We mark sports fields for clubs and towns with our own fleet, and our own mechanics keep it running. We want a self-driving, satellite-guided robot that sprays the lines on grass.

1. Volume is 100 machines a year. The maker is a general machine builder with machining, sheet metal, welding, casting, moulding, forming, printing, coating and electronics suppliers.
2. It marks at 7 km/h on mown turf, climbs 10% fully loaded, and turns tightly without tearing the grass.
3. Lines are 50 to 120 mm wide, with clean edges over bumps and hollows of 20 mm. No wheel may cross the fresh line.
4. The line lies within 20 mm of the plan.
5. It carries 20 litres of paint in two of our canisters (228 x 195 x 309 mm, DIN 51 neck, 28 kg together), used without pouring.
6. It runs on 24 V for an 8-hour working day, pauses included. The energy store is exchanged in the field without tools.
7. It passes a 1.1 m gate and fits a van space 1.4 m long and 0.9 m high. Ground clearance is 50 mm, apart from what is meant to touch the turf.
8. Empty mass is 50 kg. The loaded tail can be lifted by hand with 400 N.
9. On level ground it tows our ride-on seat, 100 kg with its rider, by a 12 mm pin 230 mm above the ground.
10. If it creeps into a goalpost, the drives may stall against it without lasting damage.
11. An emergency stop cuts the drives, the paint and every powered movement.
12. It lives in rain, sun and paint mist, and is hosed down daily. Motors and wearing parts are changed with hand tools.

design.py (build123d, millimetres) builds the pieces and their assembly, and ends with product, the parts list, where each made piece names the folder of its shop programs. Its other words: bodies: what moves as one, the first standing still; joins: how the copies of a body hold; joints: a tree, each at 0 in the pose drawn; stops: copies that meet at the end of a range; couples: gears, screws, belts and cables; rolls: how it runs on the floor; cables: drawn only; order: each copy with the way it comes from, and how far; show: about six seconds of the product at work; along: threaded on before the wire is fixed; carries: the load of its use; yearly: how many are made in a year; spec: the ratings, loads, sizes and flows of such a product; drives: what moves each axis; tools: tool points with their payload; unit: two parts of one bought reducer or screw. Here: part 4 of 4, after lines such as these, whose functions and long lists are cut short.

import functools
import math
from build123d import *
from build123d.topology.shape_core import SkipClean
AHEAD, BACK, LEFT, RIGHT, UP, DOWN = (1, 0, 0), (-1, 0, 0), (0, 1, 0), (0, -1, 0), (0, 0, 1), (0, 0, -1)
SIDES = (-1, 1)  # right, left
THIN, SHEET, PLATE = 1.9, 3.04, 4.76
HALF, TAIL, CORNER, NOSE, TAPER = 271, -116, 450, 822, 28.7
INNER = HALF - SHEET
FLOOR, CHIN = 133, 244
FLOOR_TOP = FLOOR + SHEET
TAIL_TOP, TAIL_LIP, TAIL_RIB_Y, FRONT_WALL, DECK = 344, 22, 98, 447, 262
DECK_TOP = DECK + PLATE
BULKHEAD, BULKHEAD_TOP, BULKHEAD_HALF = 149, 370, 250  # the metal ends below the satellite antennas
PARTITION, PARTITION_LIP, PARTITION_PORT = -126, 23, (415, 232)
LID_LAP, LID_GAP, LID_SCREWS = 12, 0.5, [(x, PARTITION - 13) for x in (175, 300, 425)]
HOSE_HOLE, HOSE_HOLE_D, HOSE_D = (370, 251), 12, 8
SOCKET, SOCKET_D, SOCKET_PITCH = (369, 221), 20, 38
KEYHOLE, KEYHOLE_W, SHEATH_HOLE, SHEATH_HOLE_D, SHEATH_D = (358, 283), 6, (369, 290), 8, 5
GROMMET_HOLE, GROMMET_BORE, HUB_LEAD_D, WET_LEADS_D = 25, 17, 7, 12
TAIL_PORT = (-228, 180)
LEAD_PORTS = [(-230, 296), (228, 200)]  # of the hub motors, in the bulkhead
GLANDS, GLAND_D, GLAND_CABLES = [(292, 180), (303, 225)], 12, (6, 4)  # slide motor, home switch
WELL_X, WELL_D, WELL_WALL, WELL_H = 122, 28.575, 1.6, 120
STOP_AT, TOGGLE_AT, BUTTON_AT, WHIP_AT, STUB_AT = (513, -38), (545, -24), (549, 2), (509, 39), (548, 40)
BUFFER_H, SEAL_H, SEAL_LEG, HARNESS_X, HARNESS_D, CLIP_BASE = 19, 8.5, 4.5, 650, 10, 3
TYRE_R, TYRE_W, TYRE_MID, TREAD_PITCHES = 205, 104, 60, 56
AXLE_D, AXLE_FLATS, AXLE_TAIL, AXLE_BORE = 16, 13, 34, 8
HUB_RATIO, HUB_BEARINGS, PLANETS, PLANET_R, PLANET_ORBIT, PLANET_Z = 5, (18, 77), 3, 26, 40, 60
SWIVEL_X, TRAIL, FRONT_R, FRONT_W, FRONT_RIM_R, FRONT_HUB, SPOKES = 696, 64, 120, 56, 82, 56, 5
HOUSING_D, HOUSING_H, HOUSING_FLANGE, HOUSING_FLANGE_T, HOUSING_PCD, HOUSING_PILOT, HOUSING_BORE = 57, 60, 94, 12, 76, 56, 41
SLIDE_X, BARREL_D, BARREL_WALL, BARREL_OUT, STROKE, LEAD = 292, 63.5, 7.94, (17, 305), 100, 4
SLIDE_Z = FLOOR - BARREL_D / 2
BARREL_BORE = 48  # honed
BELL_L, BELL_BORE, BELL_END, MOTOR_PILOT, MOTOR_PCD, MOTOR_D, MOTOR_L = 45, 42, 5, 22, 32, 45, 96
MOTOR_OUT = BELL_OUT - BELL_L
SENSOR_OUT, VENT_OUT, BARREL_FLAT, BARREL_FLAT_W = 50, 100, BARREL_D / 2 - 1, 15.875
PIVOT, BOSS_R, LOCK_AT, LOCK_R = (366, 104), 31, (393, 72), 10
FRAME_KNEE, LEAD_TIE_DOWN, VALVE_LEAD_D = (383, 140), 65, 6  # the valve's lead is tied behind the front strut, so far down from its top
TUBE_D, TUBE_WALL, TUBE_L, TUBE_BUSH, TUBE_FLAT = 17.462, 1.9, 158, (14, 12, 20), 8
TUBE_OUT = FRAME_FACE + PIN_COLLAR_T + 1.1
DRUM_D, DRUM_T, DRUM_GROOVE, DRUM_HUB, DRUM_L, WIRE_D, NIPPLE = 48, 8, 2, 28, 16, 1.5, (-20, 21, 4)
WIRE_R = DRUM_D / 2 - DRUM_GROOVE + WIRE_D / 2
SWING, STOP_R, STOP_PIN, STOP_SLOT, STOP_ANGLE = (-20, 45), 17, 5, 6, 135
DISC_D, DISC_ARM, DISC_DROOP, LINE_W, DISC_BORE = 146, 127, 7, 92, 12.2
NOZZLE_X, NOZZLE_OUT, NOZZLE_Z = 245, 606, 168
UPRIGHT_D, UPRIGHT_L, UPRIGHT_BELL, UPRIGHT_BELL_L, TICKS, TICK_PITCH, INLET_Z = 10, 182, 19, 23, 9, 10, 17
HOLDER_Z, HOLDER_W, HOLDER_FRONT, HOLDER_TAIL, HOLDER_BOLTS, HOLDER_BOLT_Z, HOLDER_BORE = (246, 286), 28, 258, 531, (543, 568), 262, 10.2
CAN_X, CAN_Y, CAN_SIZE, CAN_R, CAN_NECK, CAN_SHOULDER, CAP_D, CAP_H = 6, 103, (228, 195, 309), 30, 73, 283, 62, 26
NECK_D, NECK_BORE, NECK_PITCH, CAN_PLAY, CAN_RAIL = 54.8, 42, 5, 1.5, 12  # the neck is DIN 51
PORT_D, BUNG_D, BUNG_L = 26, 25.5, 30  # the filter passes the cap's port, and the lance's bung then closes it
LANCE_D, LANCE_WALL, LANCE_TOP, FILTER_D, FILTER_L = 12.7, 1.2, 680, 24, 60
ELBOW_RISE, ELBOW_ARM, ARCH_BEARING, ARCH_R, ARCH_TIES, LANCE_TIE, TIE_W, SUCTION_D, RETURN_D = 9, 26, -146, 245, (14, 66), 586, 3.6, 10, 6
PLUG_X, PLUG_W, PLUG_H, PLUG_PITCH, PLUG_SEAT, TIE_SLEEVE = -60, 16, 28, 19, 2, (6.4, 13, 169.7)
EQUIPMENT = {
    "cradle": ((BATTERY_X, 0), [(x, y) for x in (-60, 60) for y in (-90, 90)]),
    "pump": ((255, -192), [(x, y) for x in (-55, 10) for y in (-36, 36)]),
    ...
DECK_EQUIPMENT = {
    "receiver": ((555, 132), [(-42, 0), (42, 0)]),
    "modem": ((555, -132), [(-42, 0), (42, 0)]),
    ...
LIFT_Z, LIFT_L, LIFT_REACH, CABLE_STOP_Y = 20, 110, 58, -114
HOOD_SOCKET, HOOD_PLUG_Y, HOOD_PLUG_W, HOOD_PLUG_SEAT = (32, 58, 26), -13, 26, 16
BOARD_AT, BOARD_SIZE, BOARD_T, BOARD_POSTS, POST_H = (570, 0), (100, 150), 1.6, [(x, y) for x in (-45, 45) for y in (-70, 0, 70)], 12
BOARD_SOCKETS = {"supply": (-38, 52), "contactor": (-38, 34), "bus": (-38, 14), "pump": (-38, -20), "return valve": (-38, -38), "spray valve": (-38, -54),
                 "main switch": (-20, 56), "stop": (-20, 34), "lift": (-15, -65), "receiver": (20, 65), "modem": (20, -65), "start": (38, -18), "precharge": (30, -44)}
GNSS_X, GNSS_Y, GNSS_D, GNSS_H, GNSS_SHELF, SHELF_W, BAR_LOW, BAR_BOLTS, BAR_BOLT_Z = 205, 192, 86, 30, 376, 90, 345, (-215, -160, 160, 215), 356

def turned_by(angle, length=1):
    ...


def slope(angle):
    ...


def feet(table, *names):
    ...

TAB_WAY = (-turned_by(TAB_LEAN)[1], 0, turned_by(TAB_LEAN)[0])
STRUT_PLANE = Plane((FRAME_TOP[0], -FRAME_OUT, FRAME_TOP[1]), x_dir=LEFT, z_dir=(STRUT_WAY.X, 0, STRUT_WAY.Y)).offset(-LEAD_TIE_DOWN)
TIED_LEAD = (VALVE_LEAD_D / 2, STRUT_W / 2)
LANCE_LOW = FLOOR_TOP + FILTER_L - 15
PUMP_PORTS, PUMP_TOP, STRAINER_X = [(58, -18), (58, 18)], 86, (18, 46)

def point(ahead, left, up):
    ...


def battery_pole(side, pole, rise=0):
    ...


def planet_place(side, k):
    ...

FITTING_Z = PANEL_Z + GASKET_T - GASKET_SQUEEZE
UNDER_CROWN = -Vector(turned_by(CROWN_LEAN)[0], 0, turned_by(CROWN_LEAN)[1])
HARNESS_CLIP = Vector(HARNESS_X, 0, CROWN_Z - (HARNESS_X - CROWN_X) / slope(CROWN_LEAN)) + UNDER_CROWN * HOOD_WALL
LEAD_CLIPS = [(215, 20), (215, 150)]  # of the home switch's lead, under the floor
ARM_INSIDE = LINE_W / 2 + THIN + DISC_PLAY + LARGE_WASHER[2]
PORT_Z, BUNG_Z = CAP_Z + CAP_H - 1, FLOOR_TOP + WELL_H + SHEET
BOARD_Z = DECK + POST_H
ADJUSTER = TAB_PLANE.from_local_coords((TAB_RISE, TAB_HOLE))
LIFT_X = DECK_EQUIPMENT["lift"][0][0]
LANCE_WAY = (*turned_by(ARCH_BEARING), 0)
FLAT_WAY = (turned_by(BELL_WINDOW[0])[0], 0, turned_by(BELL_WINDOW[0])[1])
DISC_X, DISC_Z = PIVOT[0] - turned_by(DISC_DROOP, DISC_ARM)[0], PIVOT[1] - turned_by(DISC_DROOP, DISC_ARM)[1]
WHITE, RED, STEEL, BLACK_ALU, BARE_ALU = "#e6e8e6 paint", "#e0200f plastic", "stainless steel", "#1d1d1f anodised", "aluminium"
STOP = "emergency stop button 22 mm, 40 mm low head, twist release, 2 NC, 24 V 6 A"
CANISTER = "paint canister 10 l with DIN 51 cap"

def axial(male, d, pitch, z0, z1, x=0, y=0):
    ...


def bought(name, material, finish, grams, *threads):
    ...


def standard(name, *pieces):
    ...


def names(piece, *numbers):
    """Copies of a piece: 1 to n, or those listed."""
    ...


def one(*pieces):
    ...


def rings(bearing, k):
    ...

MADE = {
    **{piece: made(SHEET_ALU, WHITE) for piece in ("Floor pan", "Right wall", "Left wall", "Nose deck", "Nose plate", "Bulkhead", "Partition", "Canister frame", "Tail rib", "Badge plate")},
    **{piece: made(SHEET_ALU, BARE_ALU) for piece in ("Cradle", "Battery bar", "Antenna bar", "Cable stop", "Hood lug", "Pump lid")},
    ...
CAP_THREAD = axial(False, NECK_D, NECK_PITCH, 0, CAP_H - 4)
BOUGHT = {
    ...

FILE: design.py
    "Stop collar": bought(STOP, "pa6", "yellow plastic", 14, axial(True, 22, 1.5, 0, -13)),
    "Stop head": bought(STOP, "pa6", "#d81a10 plastic", 14),
    "Stop contacts": bought(STOP, "pa6", "grey plastic", 28),
    "Stop nut": bought("fixing ring M22 x 1.5", "pa6", "grey plastic", 4, axial(False, 22, 1.5, 0, 6)),
    "Main switch": bought("booted toggle switch 24 V 5 A", "pa6", "black rubber", 8, axial(True, 6, 0.75, 0, -9)),
    "Start button": bought("stainless push button 16 mm, IP67", "stainless steel", STEEL, 18, axial(True, 16, 1, 0, -14)),
    "Button nut": bought("panel nut M16 x 1", "stainless steel", STEEL, 3, axial(False, 16, 1, 0, 3)),
    "Whip antenna": bought("UHF whip antenna with TNC bulkhead socket", "steel", "black plastic", 55, axial(True, 12, 1, 0, -14)),
    "Stub antenna": bought("WLAN rod antenna with SMA bulkhead socket", "tpe", "black plastic", 12, axial(True, 6, 0.75, 0, -12)),
    "Canister": bought(CANISTER, "HDPE", "#f4f4f2 plastic", 420, axial(True, NECK_D, NECK_PITCH, CAN_SHOULDER + 2, CAN_SHOULDER + CAP_H - 2, CAN_NECK)),
    "Canister cap": bought(CANISTER, "HDPE", "#f4f4f2 plastic", 22, CAP_THREAD),
    "Lance cap": bought("DIN 51 screw cap with a 26 mm socket for a suction lance", "HDPE", "#f4f4f2 plastic", 26, CAP_THREAD),
    "Port plug": bought("ribbed push-in plug for a 26 mm hole", "LDPE", "grey plastic", 2),
    "Suction filter": bought("crimp-on stainless suction filter, 50 mesh", "stainless steel", STEEL, 45),
    "Lance elbow": bought("push-in elbow for 1/2 inch tube and 10 mm hose", "acetal (POM)", "black plastic", 16),
    "Lance tie": bought("cable tie 3.6 x 140", "pa6", "white plastic", 0.4),
    "Lead tie": bought("UV-resistant cable tie 3.6 x 140", "pa6", "black plastic", 0.4),
    "Rod wiper": bought("double-lip rod scraper 20 x 26 x 3/4.5, metal cased", "rubber NBR", "black rubber", 2),
    **standard("BEARING 6204", "Swivel bearing inner ring", "Swivel bearing outer ring"),
    **standard("BEARING 6001", "Wheel bearing inner ring", "Wheel bearing outer ring"),
    **standard("BEARING 6000", "Thrust bearing inner ring", "Thrust bearing outer ring"),
    **standard("CLINCH M4", "Floor nut", "Deck nut", "Lid nut"),
    **standard("STANDOFF M3x12", "Board post"),
    # Screws in tapped metal and plain nuts go in with threadlocker; the slide's spigots, plug and switch and the nozzle's elbow with sealant.
    **standard("ISO7380 M3x8", "Socket screw", "Board screw"),
    **standard("ISO7380 M4x8", "Cradle screw"),

    **standard("ISO7380 M4x10", "Floor screw", "Lid screw"),
    **standard("ISO7380 M4x12", "Catch screw", "Deck screw"),
    **standard("ISO7380 M5x10", "Guide screw"),
    **standard("ISO7380 M5x16", "Holder screw", "Bar screw", "Screen screw"),
    **standard("ISO7380 M5x20", "Lock screw"),
    **standard("ISO7380 M6x12", "Pin screw"),
    **standard("ISO7380 M6x16", "Tail screw", "Fender screw", "Saddle screw"),
    **standard("ISO10642 M6x20", "Disc screw"),
    **standard("ISO7380 M6x25", "Mount screw"),
    **standard("ISO7380 M6x40", "Block screw", "Cross screw"),
    **standard("ISO7380 M8x16", "Housing screw"),
    **standard("ISO7380 M8x20", "Carrier wall screw", "Carrier foot screw", "Front axle screw"),
    **standard("ISO4762 M4x10", "Motor screw"),
    **standard("ISO4762 M4x12", "Key screw"),
    **standard("ISO4762 M4x20", "Piston screw"),
    **standard("ISO4762 M4x30", "Cap screw"),
    **standard("ISO4762 M4x70", "Tie screw"),
    **standard("ISO4017 M12x25", "Stem bolt"),
    **standard("ISO4026 M4x6", "Drum screw", "Coupling screw"),
    **standard("ISO4026 M8x8", "Bell plug"),
    **standard("DIN6799 6", "Tip clip"),
    **standard("ROD M6x200", "Battery rod"),
    **standard("ISO4032 M6", "Clamp nut", "Height nut", "Rod nut"),
    **standard("ISO4035 M6", "Adjuster nut"),
    **standard("ISO4035 M6x0.75", "Small panel nut"),
    **standard("ISO4035 M8x1", "Switch nut"),
    **standard("ISO4035 M12x1", "Whip nut"),
    **standard("ISO7040 M5", "Bar nut", "Stud nut", "Screen nut"),
    **standard("ISO7040 M6", "Tail nut", "Fender nut", "Block nut", "Disc nut"),
    **standard("ISO7040 M8", "Carrier wall nut", "Carrier foot nut"),
    **standard("ISO10511 M10", "Pin nut"),
    **standard("ISO10511 M10x1", "Thrust nut"),
    **standard("ISO7040 M12", "Stem nut"),
    **standard("ISO7040 M16", "Axle nut"),
    **standard("DIN315 M5", "Lock wing nut", "Holder wing nut"),
    **standard("DIN315 M6", "Battery wing nut"),
    **standard("ISO7089 M5", "Guide washer"),
    **standard("ISO7089 M12", "Stem washer"),
    **standard("ISO7089 M16", "Axle washer"),
}

HANDS = [(1, "right", -1), (2, "left", 1)]  # copy number, name, side
HUB_PLANETS = [(PLANETS * (k - 1) + n + 1, k, hand, planet_place(side, n)) for k, hand, side in HANDS for n in range(PLANETS)]
ARMS = [(1, "outer", -1), (2, "inner", 1)]
FLOOR_NUTS, DECK_NUTS, POSTS = len(feet(EQUIPMENT)), len(feet(DECK_EQUIPMENT)), len(BOARD_POSTS)

BODIES = {
    "frame": [],
    **{f"{hand} wheel": [f"Hub shell-{k}", f"Rear tyre-{k}", f"Cover tape-{k}", f"Wheel cover-{k}", f"Hub seal-{k}", *names("Hub bearing outer ring", 2 * k - 1, 2 * k)] for k, hand, _ in HANDS},
    **{f"{hand} rotor": [f"Hub rotor-{k}"] for k, hand, _ in HANDS},
    **{f"planet {k}": [f"Hub planet-{k}"] for k, *_ in HUB_PLANETS},
    "fork": [*names("Fork cheek", 2), *one("Fork crown", "Swivel stem", "Swivel sleeve", "Stem nut", "Stem bolt", "Stem washer", "Swivel cap", "Front axle", "Wheel sleeve"), *names("Swivel bearing inner ring", 2), *names("Wheel spacer", 2),
             *names("Front axle screw", 2), *names("Wheel bearing inner ring", 2)],
    "front wheel": [*one("Front rim", "Front tyre"), *names("Wheel bearing outer ring", 2)],
    "screw": [*one("Ball screw", "Screw guide", "Tip clip", "Coupling", "Slide rotor", "Thrust nut"), *names("Coupling screw", 2), *names("Thrust spacer", 2), *names("Thrust bearing inner ring", 2)],
    "head": [*one("Slide rod", "Piston", "Ball nut", "Rod block", "Cross screw", "Carrier plate", "Guide arm", "Guide bush", "Bush clip", "Head frame", "Lead tie", "Lock screw", "Lock wing nut", "Cross pin", "Pin nut", "Pin washer",
                  "Pin screw", "Nozzle holder", "Height nut", "Height screw", "Adjuster", "Home magnet", "Rod stopper"),
             *names("Piston screw", 4), *[copy for piece in ("Key screw", "Keeper pin", "Block screw", "Block nut", "Holder screw", "Holder wing nut", "Adjuster nut") for copy in names(piece, 2)]],
    "nozzle": one("Upright", "Nozzle seal", "Nozzle body", "Spray solenoid", "Nozzle cap", "Nozzle elbow"),
    "cross tube": [*one("Cross tube", "Lift drum", "Stop pin", "Drum screw"), *names("Tube bush", 2)],
    **{f"{arm} arm": [f"{arm.capitalize()} disc arm-1", *[f"{piece}-{k}" for piece in ("Clamp nut", "Clamp screw", "Disc bush", "Disc washer", "Disc nut", "Disc screw")]] for k, arm, _ in ARMS},
    **{f"{arm} disc": [f"Masking disc-{k}"] for k, arm, _ in ARMS},
    "lift rod": one("Lift rod"),
    "bung": one("Lance bung"),
}


def joint(name, kind, on, moves, place, axis, **more):
    return {"name": name, "type": kind, "on": on, "moves": moves, "at": point(*place), "axis": point(*axis), **more}


LIFT_RATIO = math.radians(WIRE_R)  # mm of wire a degree
ARM_OUTSIDE = ARM_INSIDE + SHEET
NARROWER = 20 - LINE_W / 2  # to the wings of the nozzle's cap
WIDER = {"outer": TUBE_OUT + TUBE_L - NOZZLE_OUT - ARM_OUTSIDE, "inner": NOZZLE_OUT - ARM_OUTSIDE - TUBE_OUT - DRUM_L}  # lines of 50 to 120
NOZZLE_RISE = HOLDER_Z[0] - NOZZLE_Z - UPRIGHT_BELL_L - (UPRIGHT_BELL - UPRIGHT_D) / 2
BUNG_RISE = LANCE_TIE - TIE_W / 2 - BUNG_L - BUNG_Z
JOINTS = [
    *[joint(f"{hand} wheel", "hinge", "frame", f"{hand} wheel", (0, side * (HALF + TYRE_MID), TYRE_R), LEFT) for _, hand, side in HANDS],
    *[joint(f"{hand} rotor", "hinge", "frame", f"{hand} rotor", (0, side * (HALF + TYRE_MID), TYRE_R), LEFT) for _, hand, side in HANDS],
    *[joint(f"planet {k}", "hinge", "frame", f"planet {k}", place, LEFT) for k, _, _, place in HUB_PLANETS],
    joint("caster", "hinge", "frame", "fork", (SWIVEL_X, 0, DECK + HOUSING_H / 2), UP),
    joint("front wheel", "hinge", "fork", "front wheel", (SWIVEL_X - TRAIL, 0, FRONT_R), LEFT),
    joint("slide", "slide", "frame", "head", (SLIDE_X, -BARREL_OUT[1], SLIDE_Z), RIGHT, range=[-STROKE, STROKE]),
    joint("screw", "hinge", "frame", "screw", (SLIDE_X, -BARREL_OUT[0], SLIDE_Z), LEFT),
    joint("nozzle height", "slide", "head", "nozzle", (NOZZLE_X, -NOZZLE_OUT, sum(HOLDER_Z) / 2), UP, range=[HOLDER_Z[0] - NOZZLE_Z - UPRIGHT_L - 1, NOZZLE_RISE], comes_out=True,
          holds_by=one("Height screw", "Upright")),
    joint("disc swing", "hinge", "head", "cross tube", (PIVOT[0], -NOZZLE_OUT, PIVOT[1]), LEFT, range=list(SWING)),
    *[joint(f"{arm} width", "slide", "cross tube", f"{arm} arm", (PIVOT[0], side * LINE_W / 2 - NOZZLE_OUT, PIVOT[1]), (0, side, 0), range=[NARROWER, WIDER[arm]],
            holds_by=[f"Clamp screw-{k}", "Cross tube-1"]) for k, arm, side in ARMS],
    *[joint(f"{arm} disc", "hinge", f"{arm} arm", f"{arm} disc", (DISC_X, side * (LINE_W + THIN) / 2 - NOZZLE_OUT, DISC_Z), LEFT) for _, arm, side in ARMS],
    joint("lift", "slide", "frame", "lift rod", (LIFT_X, 0, DECK_TOP + LIFT_Z), LEFT, range=[end * LIFT_RATIO for end in SWING]),
    joint("bung", "slide", "frame", "bung", (WELL_X, 0, BUNG_Z + BUNG_L / 2), UP, range=[0, BUNG_RISE], holds_by="hand"),
]

TUB_SEAMS = [("Floor pan", "Right wall"), ("Floor pan", "Left wall"), ("Floor pan", "Lance well"), ("Floor pan", "Bulkhead"), ("Floor pan", "Partition"), ("Floor pan", "Nose deck"), ("Bulkhead", "Right wall"),
             ("Bulkhead", "Left wall"), ("Nose deck", "Right wall"), ("Nose deck", "Left wall"), ("Nose plate", "Right wall"), ("Nose plate", "Left wall"), ("Partition", "Bulkhead"),
             ("Panel post", "Nose deck"), ("Canister frame", "Floor pan"), ("Canister frame", "Bulkhead"), ("Canister frame", "Lance well")]
JOINS = [
    *[[*one(a, b), "weld"] for a, b in TUB_SEAMS],  # TIG
    *[[copy, "Floor pan-1", "press"] for copy in names("Floor nut", FLOOR_NUTS)],
    *[[copy, "Nose deck-1", "press"] for copy in names("Deck nut", DECK_NUTS) + names("Board post", POSTS)],
    *[[copy, "Partition-1", "press"] for copy in names("Lid nut", len(LID_SCREWS))],
    ["Grommet-1", "Floor pan-1", "snap"], ["Grommet-2", "Bulkhead-1", "snap"], ["Partition grommet-1", "Partition-1", "snap"], ["Sheath grommet-1", "Right wall-1", "snap"],
    ["Badge plate-1", "Nose plate-1", "glue"], ["Hood buffer-1", "Nose plate-1", "glue"], ["Drain seal-1", "Panel post-1", "glue"], ["Edge trim-1", "Splash screen-1", "glue"],
    ["End bumper-1", "Thrust housing-1", "glue"], ["End bumper-2", "Nose cap-1", "glue"], ["Harness clip-1", "Hood-1", "glue"],
    *[join for k in (1, 2) for join in (
        [f"Cover tape-{k}", f"Hub shell-{k}", "glue"], [f"Wheel cover-{k}", f"Cover tape-{k}", "glue"],
        [f"Hood lug-{k}", "Hood-1", "glue"], [f"Ball stud-{k}", f"Hood catch-{k}", "snap"], [f"Canister-{k}", "Floor pan-1", "rests"],
        [f"Tail rib-{k}", "Floor pan-1", "weld"], [f"Lead grommet-{k}", "Bulkhead-1", "snap"], [f"Lead clip-{k}", "Floor pan-1", "glue"], [f"Keeper pin-{k}", "Head frame-1", "press"],
        [f"Battery pad-{k}", "Battery bar-1", "glue"], [f"Swivel bearing outer ring-{k}", "Swivel housing-1", "press"], [f"Wheel bearing outer ring-{k}", "Front rim-1", "press"],
        [f"Thrust bearing outer ring-{k}", "Thrust housing-1", "press"], [f"Tube bush-{k}", "Cross tube-1", "press"], [f"Fork cheek-{k}", "Fork crown-1", "weld"])],
    ["Clamp nut-1", "Outer disc arm-1", "weld"], ["Clamp nut-2", "Inner disc arm-1", "weld"], ["Height nut-1", "Nozzle holder-1", "weld"],
    ["Slide rod-1", "Piston-1", "press"], ["Rod stopper-1", "Slide rod-1", "press"], ["Home magnet-1", "Piston-1", "press"],  # the barrel shuts the magnet in
    ["Rod bush-1", "Nose cap-1", "press"], ["Rod wiper-1", "Rod bush-1", "press"], ["Port plug-1", "Lance cap-1", "press"], ["Stop pin-1", "Lift drum-1", "press"], ["Hose bush-1", "Right wall-1", "snap"],
    *[[f"{pole} plug-{k}", f"Battery-{k}", "press"] for pole in ("Plus", "Minus") for k in (1, 2)],  # they plug in and latch
    ["Lance elbow-1", "Lance-1", "press"],  # the fitting's steel collet bites the tube and its O-ring seals
    ["Lance tie-1", "Lance-1", "tie"], ["Lead tie-1", "Head frame-1", "tie"], ["Suction filter-1", "Lance-1", "crimp"], ["Suction filter-1", "Floor pan-1", "rests"],
]


def put(what, way=None, travel=40):
    what = [what] if isinstance(what, str) else what
    return {"put": [copy if copy[-1].isdigit() or copy[0] == "@" else f"{copy}-1" for copy in what], **({"from": point(*way), "travel": travel} if way else {})}


def group(name, *steps):
    return {"group": name, "steps": list(steps)}


def outward(side):
    return 0, side, 0


def from_the_tray(copy, side):
    """Down through a canister's pocket, then outward."""
    return {"put": [copy], "path": [point(0, -90 * side, 0), point(0, 0, 220)]}


def hub_parts(k):
    return [*[f"{piece}-{k}" for piece in ("Hub axle", "Hub stator", "Hub rotor", "Hub seal", "Hub shell", "Rear tyre")], *names("Hub planet", *range(3 * k - 2, 3 * k + 1)), *rings("Hub bearing", 2 * k - 1), *rings("Hub bearing", 2 * k)]


ARM_UP = (-turned_by(DISC_DROOP)[1], 0, turned_by(DISC_DROOP)[0])
ORDER = [
    group("partition", put("Partition"), put(names("Lid nut", len(LID_SCREWS)), DOWN)),
    put("Floor pan"), put(names("Tail rib", 2), BACK), put("Lance well", UP, 220), put("Bulkhead", UP, 220), put("Canister frame", UP, 220), put("@partition", UP, 300), put("Nose deck", UP, 200), put("Panel post", UP),
    put("Right wall", RIGHT, 220), put("Left wall", LEFT, 220), put("Nose plate", AHEAD, 60),
    put(names("Floor nut", FLOOR_NUTS), DOWN), put(names("Deck nut", DECK_NUTS), DOWN), put(names("Board post", POSTS), DOWN),
    put("Badge plate", AHEAD), put(names("Grommet", 2) + names("Lead grommet", 2), BACK), put("Partition grommet", RIGHT), put("Sheath grommet", RIGHT),
    put(["Motor gland", "Switch gland"], UP), put(names("Gland nut", 2), DOWN), put(names("Lead clip", 2), DOWN), put(["Hood buffer", "Drain seal"], UP),
    put("Hitch", BACK), put("Hoop", BACK), put(names("Tail screw", 8), AHEAD), put(names("Tail nut", 8), BACK, 20),

    group("swivel", put("Swivel housing"), put(rings("Swivel bearing", 1), DOWN), put("Swivel sleeve", UP, 60), put(rings("Swivel bearing", 2), UP)),
    put("@swivel", UP, 120), put(names("Housing screw", 4), DOWN),
    group("front wheel", put(["Front rim", "Front tyre"]), put(rings("Wheel bearing", 1), RIGHT), put("Front axle", LEFT, 100), put("Wheel sleeve", LEFT, 80), put(rings("Wheel bearing", 2), LEFT),
          *[put(f"Wheel spacer-{k}", outward(side)) for k, _, side in HANDS]),
    group("caster", put("Fork crown"), *[put(f"Fork cheek-{k}", outward(side)) for k, _, side in HANDS], put("Swivel stem", UP), put("Stem washer-1", DOWN), put("Stem bolt", DOWN), put("@front wheel", DOWN, 160), *[put(f"Front axle screw-{k}", outward(side)) for k, _, side in HANDS]),
    put("@caster", DOWN, 120), put("Swivel cap", UP), put("Stem nut", UP),

    *[from_the_tray(f"Axle carrier-{k}", side) for k, _, side in HANDS], put(names("Carrier foot screw", 4), UP), put(names("Carrier foot nut", 4), DOWN),
    *[step for k, hand, side in HANDS for step in (
        put(names("Carrier wall screw", 2 * k - 1, 2 * k), outward(side)), put(names("Carrier wall nut", 2 * k - 1, 2 * k), outward(-side)),
        put(f"{hand.capitalize()} fender", outward(side)),
        *[put(names(f"Fender {piece}", *range(3 * k - 2, 3 * k + 1)), outward(way)) for piece, way in (("washer", side), ("screw", side), ("nut", -side))],
        put(hub_parts(k), outward(side), 140), put(f"Axle washer-{k}", outward(-side)), from_the_tray(f"Axle nut-{k}", side), put(f"Cover tape-{k}", outward(side)), put(f"Wheel cover-{k}", outward(side)))],

    group("ram", put(["Ball screw", "Ball nut"]), put("Piston", RIGHT, 180), put(names("Piston screw", 4), LEFT), put("Screw guide", RIGHT), put("Tip clip", BACK, 15),
          put("Slide rod", RIGHT, 140), put("Key screw-1", DOWN), put("Key screw-2", UP), put("Home magnet", BACK), put("Rod stopper", RIGHT)),
    group("thrust bearing", put("Thrust housing"), put(rings("Thrust bearing", 2), RIGHT), put("Thrust spacer-1", LEFT), put(rings("Thrust bearing", 1), LEFT), put("End bumper-1", RIGHT)),
    group("slide motor", put("Motor bell"), put(["Slide motor", "Slide rotor"], LEFT), put(names("Motor screw", 4), RIGHT, 60)),
    group("nose cap", put("Nose cap"), put("Rod bush", RIGHT), put("Rod wiper", RIGHT), put("End bumper-2", LEFT)),
    group("slide", put("Barrel"), put("@ram", RIGHT, 340), put("@thrust bearing", LEFT, 60), put("Thrust spacer-2", LEFT), put("Thrust nut", LEFT), put("Coupling", LEFT), put("Coupling screw-1", FLAT_WAY),
          put("@slide motor", LEFT, 60), put("Coupling screw-2", FLAT_WAY), put("Bell plug", FLAT_WAY), put(names("Tie screw", 4), LEFT, 80),
          put("@nose cap", RIGHT, 240), put(names("Cap screw", 4), RIGHT), put("Home switch", BACK), put("Switch nut", BACK), put("Breather", BACK),
          put("Rod block", RIGHT), put("Cross screw", DOWN, 50), put("Carrier plate", RIGHT), put("Guide arm", UP, 60), put(names("Block screw", 2), RIGHT, 60), put(names("Block nut", 2), LEFT, 20), put("Guide bush", RIGHT, 20), put("Bush clip", LEFT, 20)),
    put("@slide", DOWN, 100), put(names("Saddle", 2), DOWN, 80), put(names("Saddle screw", 4), UP, 220),
    put("Guide mount", RIGHT), put("Guide rod", RIGHT, 340), put("Guide backing", LEFT), put("Mount screw", LEFT), put("Guide washer", RIGHT), put("Guide screw", RIGHT),

    group("nozzle", put(["Nozzle body", "Spray solenoid", "Nozzle cap"]), put("Nozzle seal", UP), put("Upright", UP), put("Nozzle elbow", AHEAD)),
    *[group(f"{end} adjuster", put(f"Adjuster-{k}"), put(f"Adjuster nut-{2 * k - 1}", way)) for k, end, way in ((1, "head", -Vector(TAB_WAY)), (2, "deck", LEFT))],
    group("holder", put("Nozzle holder"), put("Height nut", AHEAD)),
    group("head frame", put("Head frame"), put(names("Keeper pin", 2), RIGHT), put("@head adjuster", TAB_WAY), put("Adjuster nut-2", -Vector(TAB_WAY), 10), put("@holder", RIGHT, 80),
          put(names("Holder screw", 2), AHEAD, 20), put(names("Holder wing nut", 2), BACK)),
    {"put": ["@head frame"], "path": [point(0, -8, 0), point(0, 0, -200)]}, put("Lock screw", LEFT), put("Lock wing nut", RIGHT), put("Cross pin", RIGHT), put("Pin nut", LEFT),
    *[group(f"{arm} arm", put(f"{arm.capitalize()} disc arm"), put(f"Clamp nut-{k}", ARM_UP),
            *[put(f"{piece}-{k}", outward(-side)) for piece in ("Disc washer", "Masking disc", "Disc bush", "Disc screw")], put(f"Disc nut-{k}", outward(side))) for k, arm, side in ARMS],
    group("drum", put("Lift drum"), put("Stop pin", LEFT)),
    group("disc arms", put("Cross tube"), put("@inner arm", LEFT, 80), put("@outer arm", RIGHT, 80), put("@drum", LEFT), put("Drum screw", ARM_UP), put(names("Clamp screw", 2), ARM_UP), put("Tube bush-1", LEFT), put("Tube bush-2", RIGHT)),
    put("@disc arms", RIGHT, 180), put("Pin washer", RIGHT), put("Pin screw", RIGHT), put("@nozzle", DOWN, 190), put("Height screw", BACK),
    *[step for k, _, side in HANDS for step in (put(f"Hood catch-{k}", outward(-side)), put(names("Catch screw", 2 * k - 1, 2 * k), outward(side)))],
    put("Valve socket", LEFT), put(names("Socket screw", 2), RIGHT), put("Valve plug", RIGHT), put("Hose bush", LEFT),

    put("Battery rod", UP, 220), put("Rod nut-1", DOWN), put("Rod nut-2", UP, 220), put("Rod sleeve", UP, 220), put("Cradle", UP, 220), put(names("Cradle screw", 4), UP),
    put([*one("Pump", "Return valve", "Slide driver", "Contactor", "Fuse block"), *names("Wheel driver", 2)], UP, 220), put(names("Floor screw", FLOOR_NUTS - 4), UP, 220),
    put(["RTK receiver", "Radio modem", "Cable stop", "Hood socket", "Controller board"], UP, 120), put(["Lift actuator", "Lift rod"], UP, 120), put(names("Deck screw", DECK_NUTS), UP), put(names("Board screw", POSTS), UP),
    put("@deck adjuster", RIGHT), put("Adjuster nut-4", LEFT, 15),
    {"put": one("Pump lid"), "path": [point(0, 0, 4), point(0, 40, 0), point(0, 0, 150)]}, put(names("Lid screw", len(LID_SCREWS)), UP),
    put("Splash screen", BACK), put(names("Screen washer", 4), BACK), put(names("Screen screw", 4), BACK), put(names("Screen nut", 4), AHEAD, 20), put("Edge trim", UP),
    put("Antenna bar", AHEAD), put(names("Bar screw", 4), BACK), put(names("Bar nut", 4), AHEAD, 20), put(names("Satellite antenna", 2), UP), put(names("Antenna bolt", 2), DOWN),
    group("battery bar", put("Battery bar"), put(names("Battery pad", 2), DOWN)),
    put(names("Battery", 2), UP, 320), put(names("Plus plug", 2) + names("Minus plug", 2), UP), put("@battery bar", UP, 60), put("Battery wing nut", UP),

    *[group(f"{hand} lug", put(f"Hood lug-{k}"), put(f"Ball stud-{k}", DOWN), put(f"Stud nut-{k}", UP)) for k, hand, _ in HANDS],
    group("hood", put("Hood"), *[put(f"@{hand} lug", outward(-side)) for _, hand, side in HANDS], put("Harness clip", DOWN),
          put(["Stop gasket", "Switch gasket", "Button gasket", "Whip gasket", "Stub gasket"], UP), put(["Stop collar", "Stop head"], UP), put(["Main switch", "Start button", "Whip antenna", "Stub antenna"], UP),
          put([*one("Stop nut", "Button nut", "Whip nut"), *names("Small panel nut", 2)], DOWN), put("Stop contacts", DOWN)),
    put("Hood plug", UP), put("@hood", UP, 160),
    put("Canister-1", UP, 340), put(["Canister-2", "Canister cap"], UP, 340), put("Lance cap", UP), put("Port plug", UP),
    group("lance", put("Lance"), put("Suction filter", DOWN), put("Lance bung", UP, 280), put("Lance elbow", UP)), put("@lance", UP, 340),
    {"put": one("Lance tie"), "in_place": "tied"}, {"put": one("Lead tie"), "in_place": "tied"},
]

BLACK, GREY, PLUS, ORANGE, PALE = "black rubber", "dark grey rubber", "#c0281e plastic", "#c8551b plastic", "#e9ebe4 plastic"
LAY, SHEATH_LAY = 3.6, 12  # radius of a laid bend, in diameters: leads and hoses, and the lift cable's sheath


def station(body, place, way):
    return [body, point(*place), point(*Vector(way).normalized())]


def laid(d, *corners, lay=LAY):
    """Stations along the frame from corner to corner."""
    corners = [Vector(corner) for corner in corners]
    ways = [(b - a).normalized() for a, b in zip(corners, corners[1:])]
    stations = [(corners[0], ways[0])]
    for corner, before, after in zip(corners[1:], ways, ways[1:]):
        half = before.get_angle(after) / 2
        reach, rise = lay * d * slope(half), lay * d * (1 / math.cos(math.radians(half)) - 1)
        stations += [(corner - before * reach, before), (corner + (after - before).normalized() * rise, before + after), (corner + after * reach, after)]
    return [station("frame", *entry) for entry in (*stations, (corners[-1], ways[-1]))]


def cable(d, finish, *stations):
    return {"d": d, "finish": finish, "through": list(stations)}


def lead(d, finish, start, height, end, *between):
    """From one socket to another, both upright, by way of that height."""
    return cable(d, finish, *laid(d, start, *[(x, y, height) for x, y, *_ in (start, *between, end)], end))


def terminal(unit, ahead, left, up):
    x, y = {**EQUIPMENT, **DECK_EQUIPMENT}[unit][0]
    return x + ahead, y + left, up + (FLOOR_TOP if unit in EQUIPMENT else DECK_TOP)


def fuse_terminal(left):
    return terminal("fuses", 18, left, 22)


def hood_leads(d, k, start, height, end):
    """From start to the kth entry of the hood's socket, and from the harness's clamp on the hood to the fitting at end."""
    u, v = turned_by(72 * k, (HARNESS_D - d) / 2)
    clamp, low = HARNESS_END + Vector(0, u, v), end[2] - LAY * d - 2
    return [lead(d, BLACK, start, height, terminal("hood socket", 11 - 5.5 * k, 18, HOOD_SOCKET[2])),
            cable(d, BLACK, *laid(d, end, (*end[:2], low), (HARNESS_X - 70, u, low), clamp + HARNESS_WAY * 22, clamp))]


def wheel_socket(hand, end, left):
    return terminal(f"{hand} driver", 34 * end, left, 34)


def slide_socket(end, left):
    return terminal("slide driver", 28 * end, left, 30)


def radio_socket(unit, end, left):
    return terminal(unit, 28 * end, left, 32)


def board_socket(name):
    return BOARD_AT[0] + BOARD_SOCKETS[name][0], BOARD_AT[1] + BOARD_SOCKETS[name][1], BOARD_Z + BOARD_T


def wet_lead(d, socket, height, shift, *onward):
    """From the board down beside the partition, and through its grommet into the wet bay."""
    start, x, z = board_socket(socket), PARTITION_PORT[0] + shift[0], PARTITION_PORT[1] + shift[1]
    return cable(d, BLACK, *laid(d, start, (*start[:2], height), (x, start[1] - 30, height), (x, start[1] - 30, z), (x, PARTITION - 26, z), *[(*corner, z)[:3] for corner in onward]))


def on_drum(angle, radius=WIRE_R):
    u, v = turned_by(angle)
    return station("cross tube", (PIVOT[0] + radius * u, -TUBE_OUT - DRUM_T / 2, PIVOT[1] + radius * v), (-v, 0, u))


def on_arch(angle, inside=0):
    """Place and direction of the suction hose, that far round its arch from the lance's elbow."""
    (high, out), radius = turned_by(angle), ARCH_R - inside
    x, y = turned_by(ARCH_BEARING, ELBOW_ARM + radius * out)
    return (WELL_X + x, y, LANCE_TOP + ELBOW_RISE - ARCH_R + radius * high), (*turned_by(ARCH_BEARING, high), -out)


def hose_tie(angle):
    (middle, way), inward = map(Vector, on_arch(angle, RETURN_D / 2)), Vector(on_arch(angle + 90)[1])
    spokes = [inward.rotate(Axis((0, 0, 0), way), turn) for turn in range(0, 361, 45)]
    return cable(2.5, "white plastic", *[station("frame", middle + spoke * (BESIDE + 1.25), way.cross(spoke)) for spoke in spokes])


def through_ports(left, up):
    """Down behind the tray, round a slack loop under the hitch that lets the lance rise into either canister, and forward through tail and bulkhead."""
    (far, near, reach, low), (y, z) = SLACK_LOOP, TAIL_PORT
    return [(far, -165 + left, 290), (far, -165 + left, low + up), (far, reach, low + up), (near, reach, low + up), (near, y + left, z), (BULKHEAD + 34, y + left, z)]


BESIDE = (SUCTION_D + RETURN_D) / 2
SLACK_LOOP = (-232, -157, 10, 160)  # its two runs, their reach to the left and their height
HARNESS_END, HARNESS_WAY = HARNESS_CLIP + UNDER_CROWN * (CLIP_BASE + HARNESS_D / 2), Vector(LEFT).cross(UNDER_CROWN)
HOOD_PLUG = terminal("hood socket", 0, HOOD_PLUG_Y, HOOD_PLUG_SEAT + PLUG_H)
RETURN_X, RETURN_Y, _ = Vector(WELL_X, 0) + Vector(LANCE_WAY) * (LANCE_D + RETURN_D) / 2
STRAINER, OUTLET = terminal("pump", STRAINER_X[0], PUMP_PORTS[0][1], PUMP_TOP), terminal("pump", *PUMP_PORTS[1], PUMP_TOP)
PUMP_LEAD, VALVE_LEAD = terminal("pump", -55, 0, 67), terminal("valve", 0, -10, 74)
VALVE_RETURN, VALVE_IN, VALVE_OUT = terminal("valve", -32, -12, 18), terminal("valve", 9, 16, 50), terminal("valve", -9, 16, 50)
HOSE_X, HOSE_Z = HOSE_HOLE
NOZZLE_INLET = Vector(NOZZLE_X + UPRIGHT_BELL / 2 + 19.5, -NOZZLE_OUT, NOZZLE_Z + INLET_Z + 13.5)
SHEATH = [  # of the lift cable, from the deck through the wall to the head
    *laid(SHEATH_D, (LIFT_X, CABLE_STOP_Y - 22, DECK_TOP + LIFT_Z), (LIFT_X, -173, DECK_TOP + LIFT_Z), (SHEATH_HOLE[0], -232, SHEATH_HOLE[1]), (SHEATH_HOLE[0], -HALF - 3, SHEATH_HOLE[1]), lay=SHEATH_LAY),
    station("frame", (357, -314, 310), (-0.4, -0.65, 0.65)), station("head", (285, -492, 433), (-0.6, -0.8, 0.1)), station("head", (234, -535, 370), (-0.1, 0, -1)),
    station("head", ADJUSTER + Vector(TAB_WAY) * 22, -Vector(TAB_WAY))]

# Rails
#   24 V traction, 35 A, 70 A peak: two batteries (6 mm2, 40 A fuse and ideal diode each) - bus - contactor (10 mm2) - switched bus - each wheel driver
#   (30 A fuse, 4 mm2) and the slide driver (10 A fuse, 1.5 mm2), and back by the minus bus. The wheel drivers burn braking current in their choppers.
#   The stop branch precharges the switched bus through 22 ohms (1.3 A at most). The controller closes the contactor once that bus has risen, and only if
#   the mirror contact shows that it had opened; at a stop it also disables the drivers over CAN.
#   24 V control, 4 A: fuse block (5 A) - controller board - main switch. Its stop branch runs through the stop button's first contact and feeds the
#   contactor's coil, the pump, both valves and the lift, so that the button cuts them and the drives. The second contact is an input of the controller.
#   5 V, 1.3 A: the board's converter - receiver and modem. 3.3 V, 0.1 A: the board's regulator - controller and CAN transceiver.
# Loads
#   Hub motors with their Hall sensors: wheel drivers, by the axle leads. Slide motor, encoder and home switch: slide driver, through the floor glands.
#   The three drivers take their orders over CAN. Pump, return valve, spray valve and contactor: one low-side switch of the board each. Lift: its H-bridge.
#   Start button: an input of the board. Satellite antennas: receiver. Whip and stub antennas: modem.
#   The hood's five leads run in one sleeve to one plug, so that the hood comes right off for a change of batteries.
CABLES = [
    # traction
    *[lead(6, colour, battery_pole(side, pole, PLUG_H), 366, terminal("fuses", -18, side * 24 + pole * 7, 22)) for side in SIDES for pole, colour in ((1, PLUS), (-1, BLACK))],
    lead(7, PLUS, fuse_terminal(23), 230, terminal("contactor", 11, 0, 66)),
    lead(7, PLUS, terminal("contactor", -11, 0, 66), 242, fuse_terminal(13)),
    *[lead(3, colour, fuse_terminal(37 - 5 * k), 186 + 6 * k, slide_socket(1, 5 * k - 15)) for k, colour in enumerate((PLUS, BLACK))],
    *[lead(4, colour, fuse_terminal(3 - 12 * n - 6 * k), 254 + 12 * n + 6 * k, wheel_socket(hand, 1, 16 - 8 * k), (364, 128))
      for n, hand in enumerate(("right", "left")) for k, colour in enumerate((PLUS, BLACK))],
    # hub motors
    cable(HUB_LEAD_D, BLACK, *laid(HUB_LEAD_D, (0, AXLE_TAIL - HALF, TYRE_R), (0, -210, TYRE_R), (60, -210, TYRE_R), (100, *LEAD_PORTS[0]), (180, *LEAD_PORTS[0]),
                          (372, -165, 340), (372, 150, 340), (*wheel_socket("right", -1, -13)[:2], 340), wheel_socket("right", -1, -13))),  # round the batteries, which lift out
    cable(HUB_LEAD_D, BLACK, *laid(HUB_LEAD_D, (0, HALF - AXLE_TAIL, TYRE_R), (0, 210, TYRE_R), (50, 210, TYRE_R), (110, *LEAD_PORTS[1]), (wheel_socket("left", -1, -3)[0], *LEAD_PORTS[1]), wheel_socket("left", -1, -3))),
    # slide motor with encoder, home switch
    cable(GLAND_CABLES[0], BLACK, *laid(GLAND_CABLES[0], (SLIDE_X, MOTOR_L - MOTOR_OUT, SLIDE_Z), *[(*GLANDS[0], z) for z in (SLIDE_Z, 200)], (*slide_socket(-1, 7)[:2], 200), slide_socket(-1, 7))),
    cable(GLAND_CABLES[1], BLACK, *laid(GLAND_CABLES[1], (SLIDE_X - BARREL_BORE / 2 - 30.5, -SENSOR_OUT, SLIDE_Z), (LEAD_CLIPS[0][0], -SENSOR_OUT, SLIDE_Z),
                                        *[(x, y + 25 * side, FLOOR - CLIP_BASE - GLAND_CABLES[1] / 2) for (x, y), side in zip(LEAD_CLIPS, SIDES)],
                                        *[(*GLANDS[1], z) for z in (108, 210)], (*slide_socket(-1, 15)[:2], 210), slide_socket(-1, 15))),
    # CAN bus
    lead(4, GREY, board_socket("bus"), 352, slide_socket(1, 15), (450, 14)),
    lead(4, GREY, slide_socket(-1, -4), 222, wheel_socket("right", 1, -2)),
    lead(4, GREY, wheel_socket("right", -1, 17), 190, wheel_socket("left", -1, -17)),
    # controller board
    lead(6, ORANGE, fuse_terminal(-30), 325, board_socket("supply")),
    lead(4, BLACK, board_socket("contactor"), 364, terminal("contactor", 0, -15, 56)),
    lead(4, BLACK, board_socket("precharge"), 370, terminal("contactor", 0, 15, 56)),
    wet_lead(6, "pump", 320, (-2, 2), (260, PARTITION - 26), PUMP_LEAD[:2], PUMP_LEAD),
    wet_lead(4, "return valve", 312, (3.2, 1), (VALVE_LEAD[0], -185), VALVE_LEAD[:2], VALVE_LEAD),
    wet_lead(5, "spray valve", 304, (-0.5, -3.4), (SOCKET[0], -185, SOCKET[1]), (SOCKET[0], 16 - INNER, SOCKET[1])),
    lead(4, BLACK, board_socket("lift"), 315, terminal("lift", 0, -45, 32), (555, -5)),
    lead(5, GREY, board_socket("receiver"), 320, radio_socket("receiver", 1, -12)),
    lead(5, GREY, board_socket("modem"), 320, radio_socket("modem", 1, 12)),
    # hood
    cable(HARNESS_D, BLACK, *laid(HARNESS_D, HOOD_PLUG, (*HOOD_PLUG[:2], 360), (HARNESS_X, 76, 360), (HARNESS_X + 76, 76, 360), HARNESS_END - HARNESS_WAY * 76, HARNESS_END)),
    *hood_leads(5, 2, board_socket("stop"), 329, (*STOP_AT, FITTING_Z - 47)),
    *hood_leads(4, 0, board_socket("main switch"), 336, (*TOGGLE_AT, FITTING_Z - 21)),
    *hood_leads(3, 1, board_socket("start"), 342, (*BUTTON_AT, FITTING_Z - 26)),
    # coaxial leads
    *[cable(3, BLACK, *laid(3, radio_socket("receiver", -1, side * 10), (*radio_socket("receiver", -1, side * 10)[:2], GNSS_SHELF + 7),
                            (390, side * 150, GNSS_SHELF + 7), *[(GNSS_X + GNSS_D / 2 + ahead, side * GNSS_Y, GNSS_SHELF + 7) for ahead in (50, 15)])) for side in SIDES],
    *hood_leads(3, 3, radio_socket("modem", -1, 10), 335, (*WHIP_AT, FITTING_Z - 14)),
    *hood_leads(3, 4, radio_socket("modem", 1, -10), 320, (*STUB_AT, FITTING_Z - 12)),
    # spray valve: a loop for the slide's stroke, up the strut and under the guide rod, and a loop for the nozzle's height
    cable(VALVE_LEAD_D, BLACK, station("frame", (SOCKET[0], -HALF - 48, SOCKET[1]), RIGHT), station("head", (404, -480, 144), (-0.7, -1, -0.3)),
          *[station("head", STRUT_PLANE.from_local_coords((*TIED_LEAD, along)), STRUT_PLANE.z_dir) for along in (-60, 0, 50)],
          station("head", (192, -516, 282), (-1, -0.4, -0.2)), station("nozzle", (112, -588, 194), (0.1, -0.5, -1)), station("nozzle", (NOZZLE_X - 86, -NOZZLE_OUT, NOZZLE_Z - 14), AHEAD)),
    # lift cable
    cable(SHEATH_D, BLACK, *SHEATH),
    cable(WIRE_D, STEEL, station("lift rod", (LIFT_X, DECK_EQUIPMENT["lift"][0][1] + 6 - LIFT_L / 2 - LIFT_REACH, DECK_TOP + LIFT_Z), RIGHT), *SHEATH,
          station("head", ADJUSTER - Vector(TAB_WAY) * 10, -Vector(TAB_WAY)), *[on_drum(angle) for angle in (-150, -105, -60, NIPPLE[0])]),
    # paint: lance - strainer - pump - return valve - nozzle, and back to the lance
    cable(SUCTION_D, PALE, *[station("frame", *on_arch(angle)) for angle in (0, ARCH_TIES[0], 40, ARCH_TIES[1])],
          *laid(SUCTION_D, (-136, -152, 410), *through_ports(3, 0), (STRAINER[0] - 40, *STRAINER[1:]), STRAINER)),
    lead(HOSE_D, PALE, OUTLET, 254, VALVE_IN),
    cable(HOSE_D, PALE, *laid(HOSE_D, VALVE_OUT, (*VALVE_OUT[:2], 215), (HOSE_X, -228, HOSE_Z), (HOSE_X, -HALF - 4, HOSE_Z)), station("frame", (418, -340, 286), (0.7, -0.7, 0.35)),
          station("frame", (468, -428, 288), (0, -1, -0.3)), station("head", (398, -544, 246), (-0.8, -0.6, -0.15)), station("nozzle", NOZZLE_INLET, (-1, 0, -1))),
    cable(RETURN_D, PALE, station("frame", (RETURN_X, RETURN_Y, FLOOR_TOP + WELL_H - 40), UP), station("frame", (RETURN_X, RETURN_Y, LANCE_TIE + 35), UP),
          *[station("frame", *on_arch(angle, BESIDE)) for angle in (ARCH_TIES[0], 40, ARCH_TIES[1])],
          *laid(RETURN_D, (-129, -160, 410), *through_ports(-5.3, -BESIDE), (300, *VALVE_RETURN[1:]), VALVE_RETURN)),
    *[hose_tie(angle) for angle in ARCH_TIES],
]

product = {
    "name": "Sports field line marking robot",
    "yearly": 100,
    "pieces": {**{piece: {"folder": piece.lower().replace(" ", "_"), **entry} for piece, entry in MADE.items()}, **BOUGHT},
    "bodies": BODIES,
    "joins": JOINS,
    "joints": JOINTS,
    "stops": [
        {"joint": "slide", "at": STROKE, "between": ["Piston-1", "End bumper-2"]},
        {"joint": "slide", "at": -STROKE, "between": ["Piston screw-1", "End bumper-1"]},
        *[{"joint": "disc swing", "at": end, "between": ["Stop pin-1", "Head frame-1"]} for end in SWING],
        {"joint": "nozzle height", "at": NOZZLE_RISE, "between": ["Upright-1", "Nozzle holder-1"]},
        {"joint": "bung", "at": 0, "between": ["Lance bung-1", "Canister frame-1"]},
        {"joint": "bung", "at": BUNG_RISE, "between": ["Lance bung-1", "Lance tie-1"]},
        {"joint": "outer width", "at": WIDER["outer"], "between": ["Outer disc arm-1", "Tube bush-2"]},
        {"joint": "inner width", "at": WIDER["inner"], "between": ["Inner disc arm-1", "Lift drum-1"]},
        *[{"joint": f"{arm} width", "at": NARROWER, "between": [f"Masking disc-{k}", "Nozzle cap-1"]} for k, arm, _ in ARMS],
    ],
    "couples": [
        *[{"follows": f"{hand} rotor", "drive": f"{hand} wheel", "ratio": -HUB_RATIO, "between": [f"Hub rotor-{k}", f"Hub shell-{k}"], "unit": True} for k, hand, _ in HANDS],
        *[{"follows": f"planet {k}", "drive": f"{hand} wheel", "ratio": 2.5, "between": [f"Hub planet-{k}", f"Hub shell-{hub}"], "unit": True} for k, hub, hand, _ in HUB_PLANETS],
        {"follows": "screw", "drive": "slide", "ratio": 360 / LEAD, "between": ["Ball screw-1", "Ball nut-1"], "unit": True},
        {"follows": "lift", "drive": "disc swing", "ratio": LIFT_RATIO, "cable": True},
    ],
    "drives": [
        *[{"joint": f"{hand} wheel", "by": [f"Hub stator-{k}", f"Hub rotor-{k}"], "rated": 20, "peak": 40, "speed": 545} for k, hand, _ in HANDS],  # 7 km/h; braked electrically, so that it can be pushed
        {"joint": "slide", "by": ["Slide motor-1", "Slide rotor-1"], "rated": 200, "peak": 400, "speed": 200},
        # 150 N on the drum, less 40% for the friction of the lift cable. The discs come down by their weight, and ride up over bumps as the wire slackens.
        {"joint": "disc swing", "by": ["Lift actuator-1", "Lift rod-1"], "rated": 1.5, "peak": 2, "speed": 37, "brake": True},  # its screw locks itself in place of a brake
    ],
    "tools": [{"on": "Nozzle cap-1", "at": point(NOZZLE_X, -NOZZLE_OUT, NOZZLE_Z - 61), "payload_kg": 0.1}],  # the paint in hose and nozzle
    "rolls": {"along": point(*AHEAD), "wheels": [["right wheel", "Rear tyre-1"], ["left wheel", "Rear tyre-2"], ["front wheel", "Front tyre-1"]]},
    "carries": [{"on": ["Floor pan-1"], "newtons": 275}],  # 20 litres of paint
    "cables": CABLES,
    "order": ORDER,
    "show": [
        {"move": {"disc swing": -6}, "seconds": 0.4},
        {"move": {"roll": 450, "slide": 70, "outer disc": 350, "inner disc": 350}, "seconds": 1.6},
        {"move": {"roll": 900, "slide": -70, "outer disc": 700, "inner disc": 700}, "seconds": 1.6},
        {"move": {"roll": 1100, "slide": 80, "caster": 25}, "seconds": 1},
        {"move": {"disc swing": SWING[1], "slide": -STROKE, "caster": 0}, "seconds": 1.3},
        {"move": {"disc swing": 0, "slide": 0}, "seconds": 1.3},
    ],
    "spec": {
        "grams": 50000,
        "volts": 24,
        "run_hours": 8,  # with the second pair of batteries: 2.4 kWh in all, a mean of 300 W
        "loads": [
            {"on": "Cross tube-1", "newtons": 390, "way": point(*BACK)},  # the head caught on a post, with the wheels' greatest push
            {"on": "Hoop-1", "newtons": 400, "way": point(*UP)},  # the loaded tail is lifted
            {"on": "Hitch-1", "newtons": 390, "way": point(*BACK)},  # the wheels' greatest pull
        ],
        "flows": [  # for work the lance's bung sits in the lance cap; hoses, pump and return valve lie between these two passages
            {"of": "paint", "bar": 0, "in": point(WELL_X, 0, LANCE_LOW + 3), "out": point(WELL_X + 22 * LANCE_WAY[0], 22 * LANCE_WAY[1], LANCE_TOP + ELBOW_RISE), "bore": 6},
            {"of": "paint", "bar": 4, "in": point(*(NOZZLE_INLET - Vector(1.5, 0, 1.5))), "out": point(NOZZLE_X, -NOZZLE_OUT, NOZZLE_Z - 58), "bore": 1},
        ],
    },
}
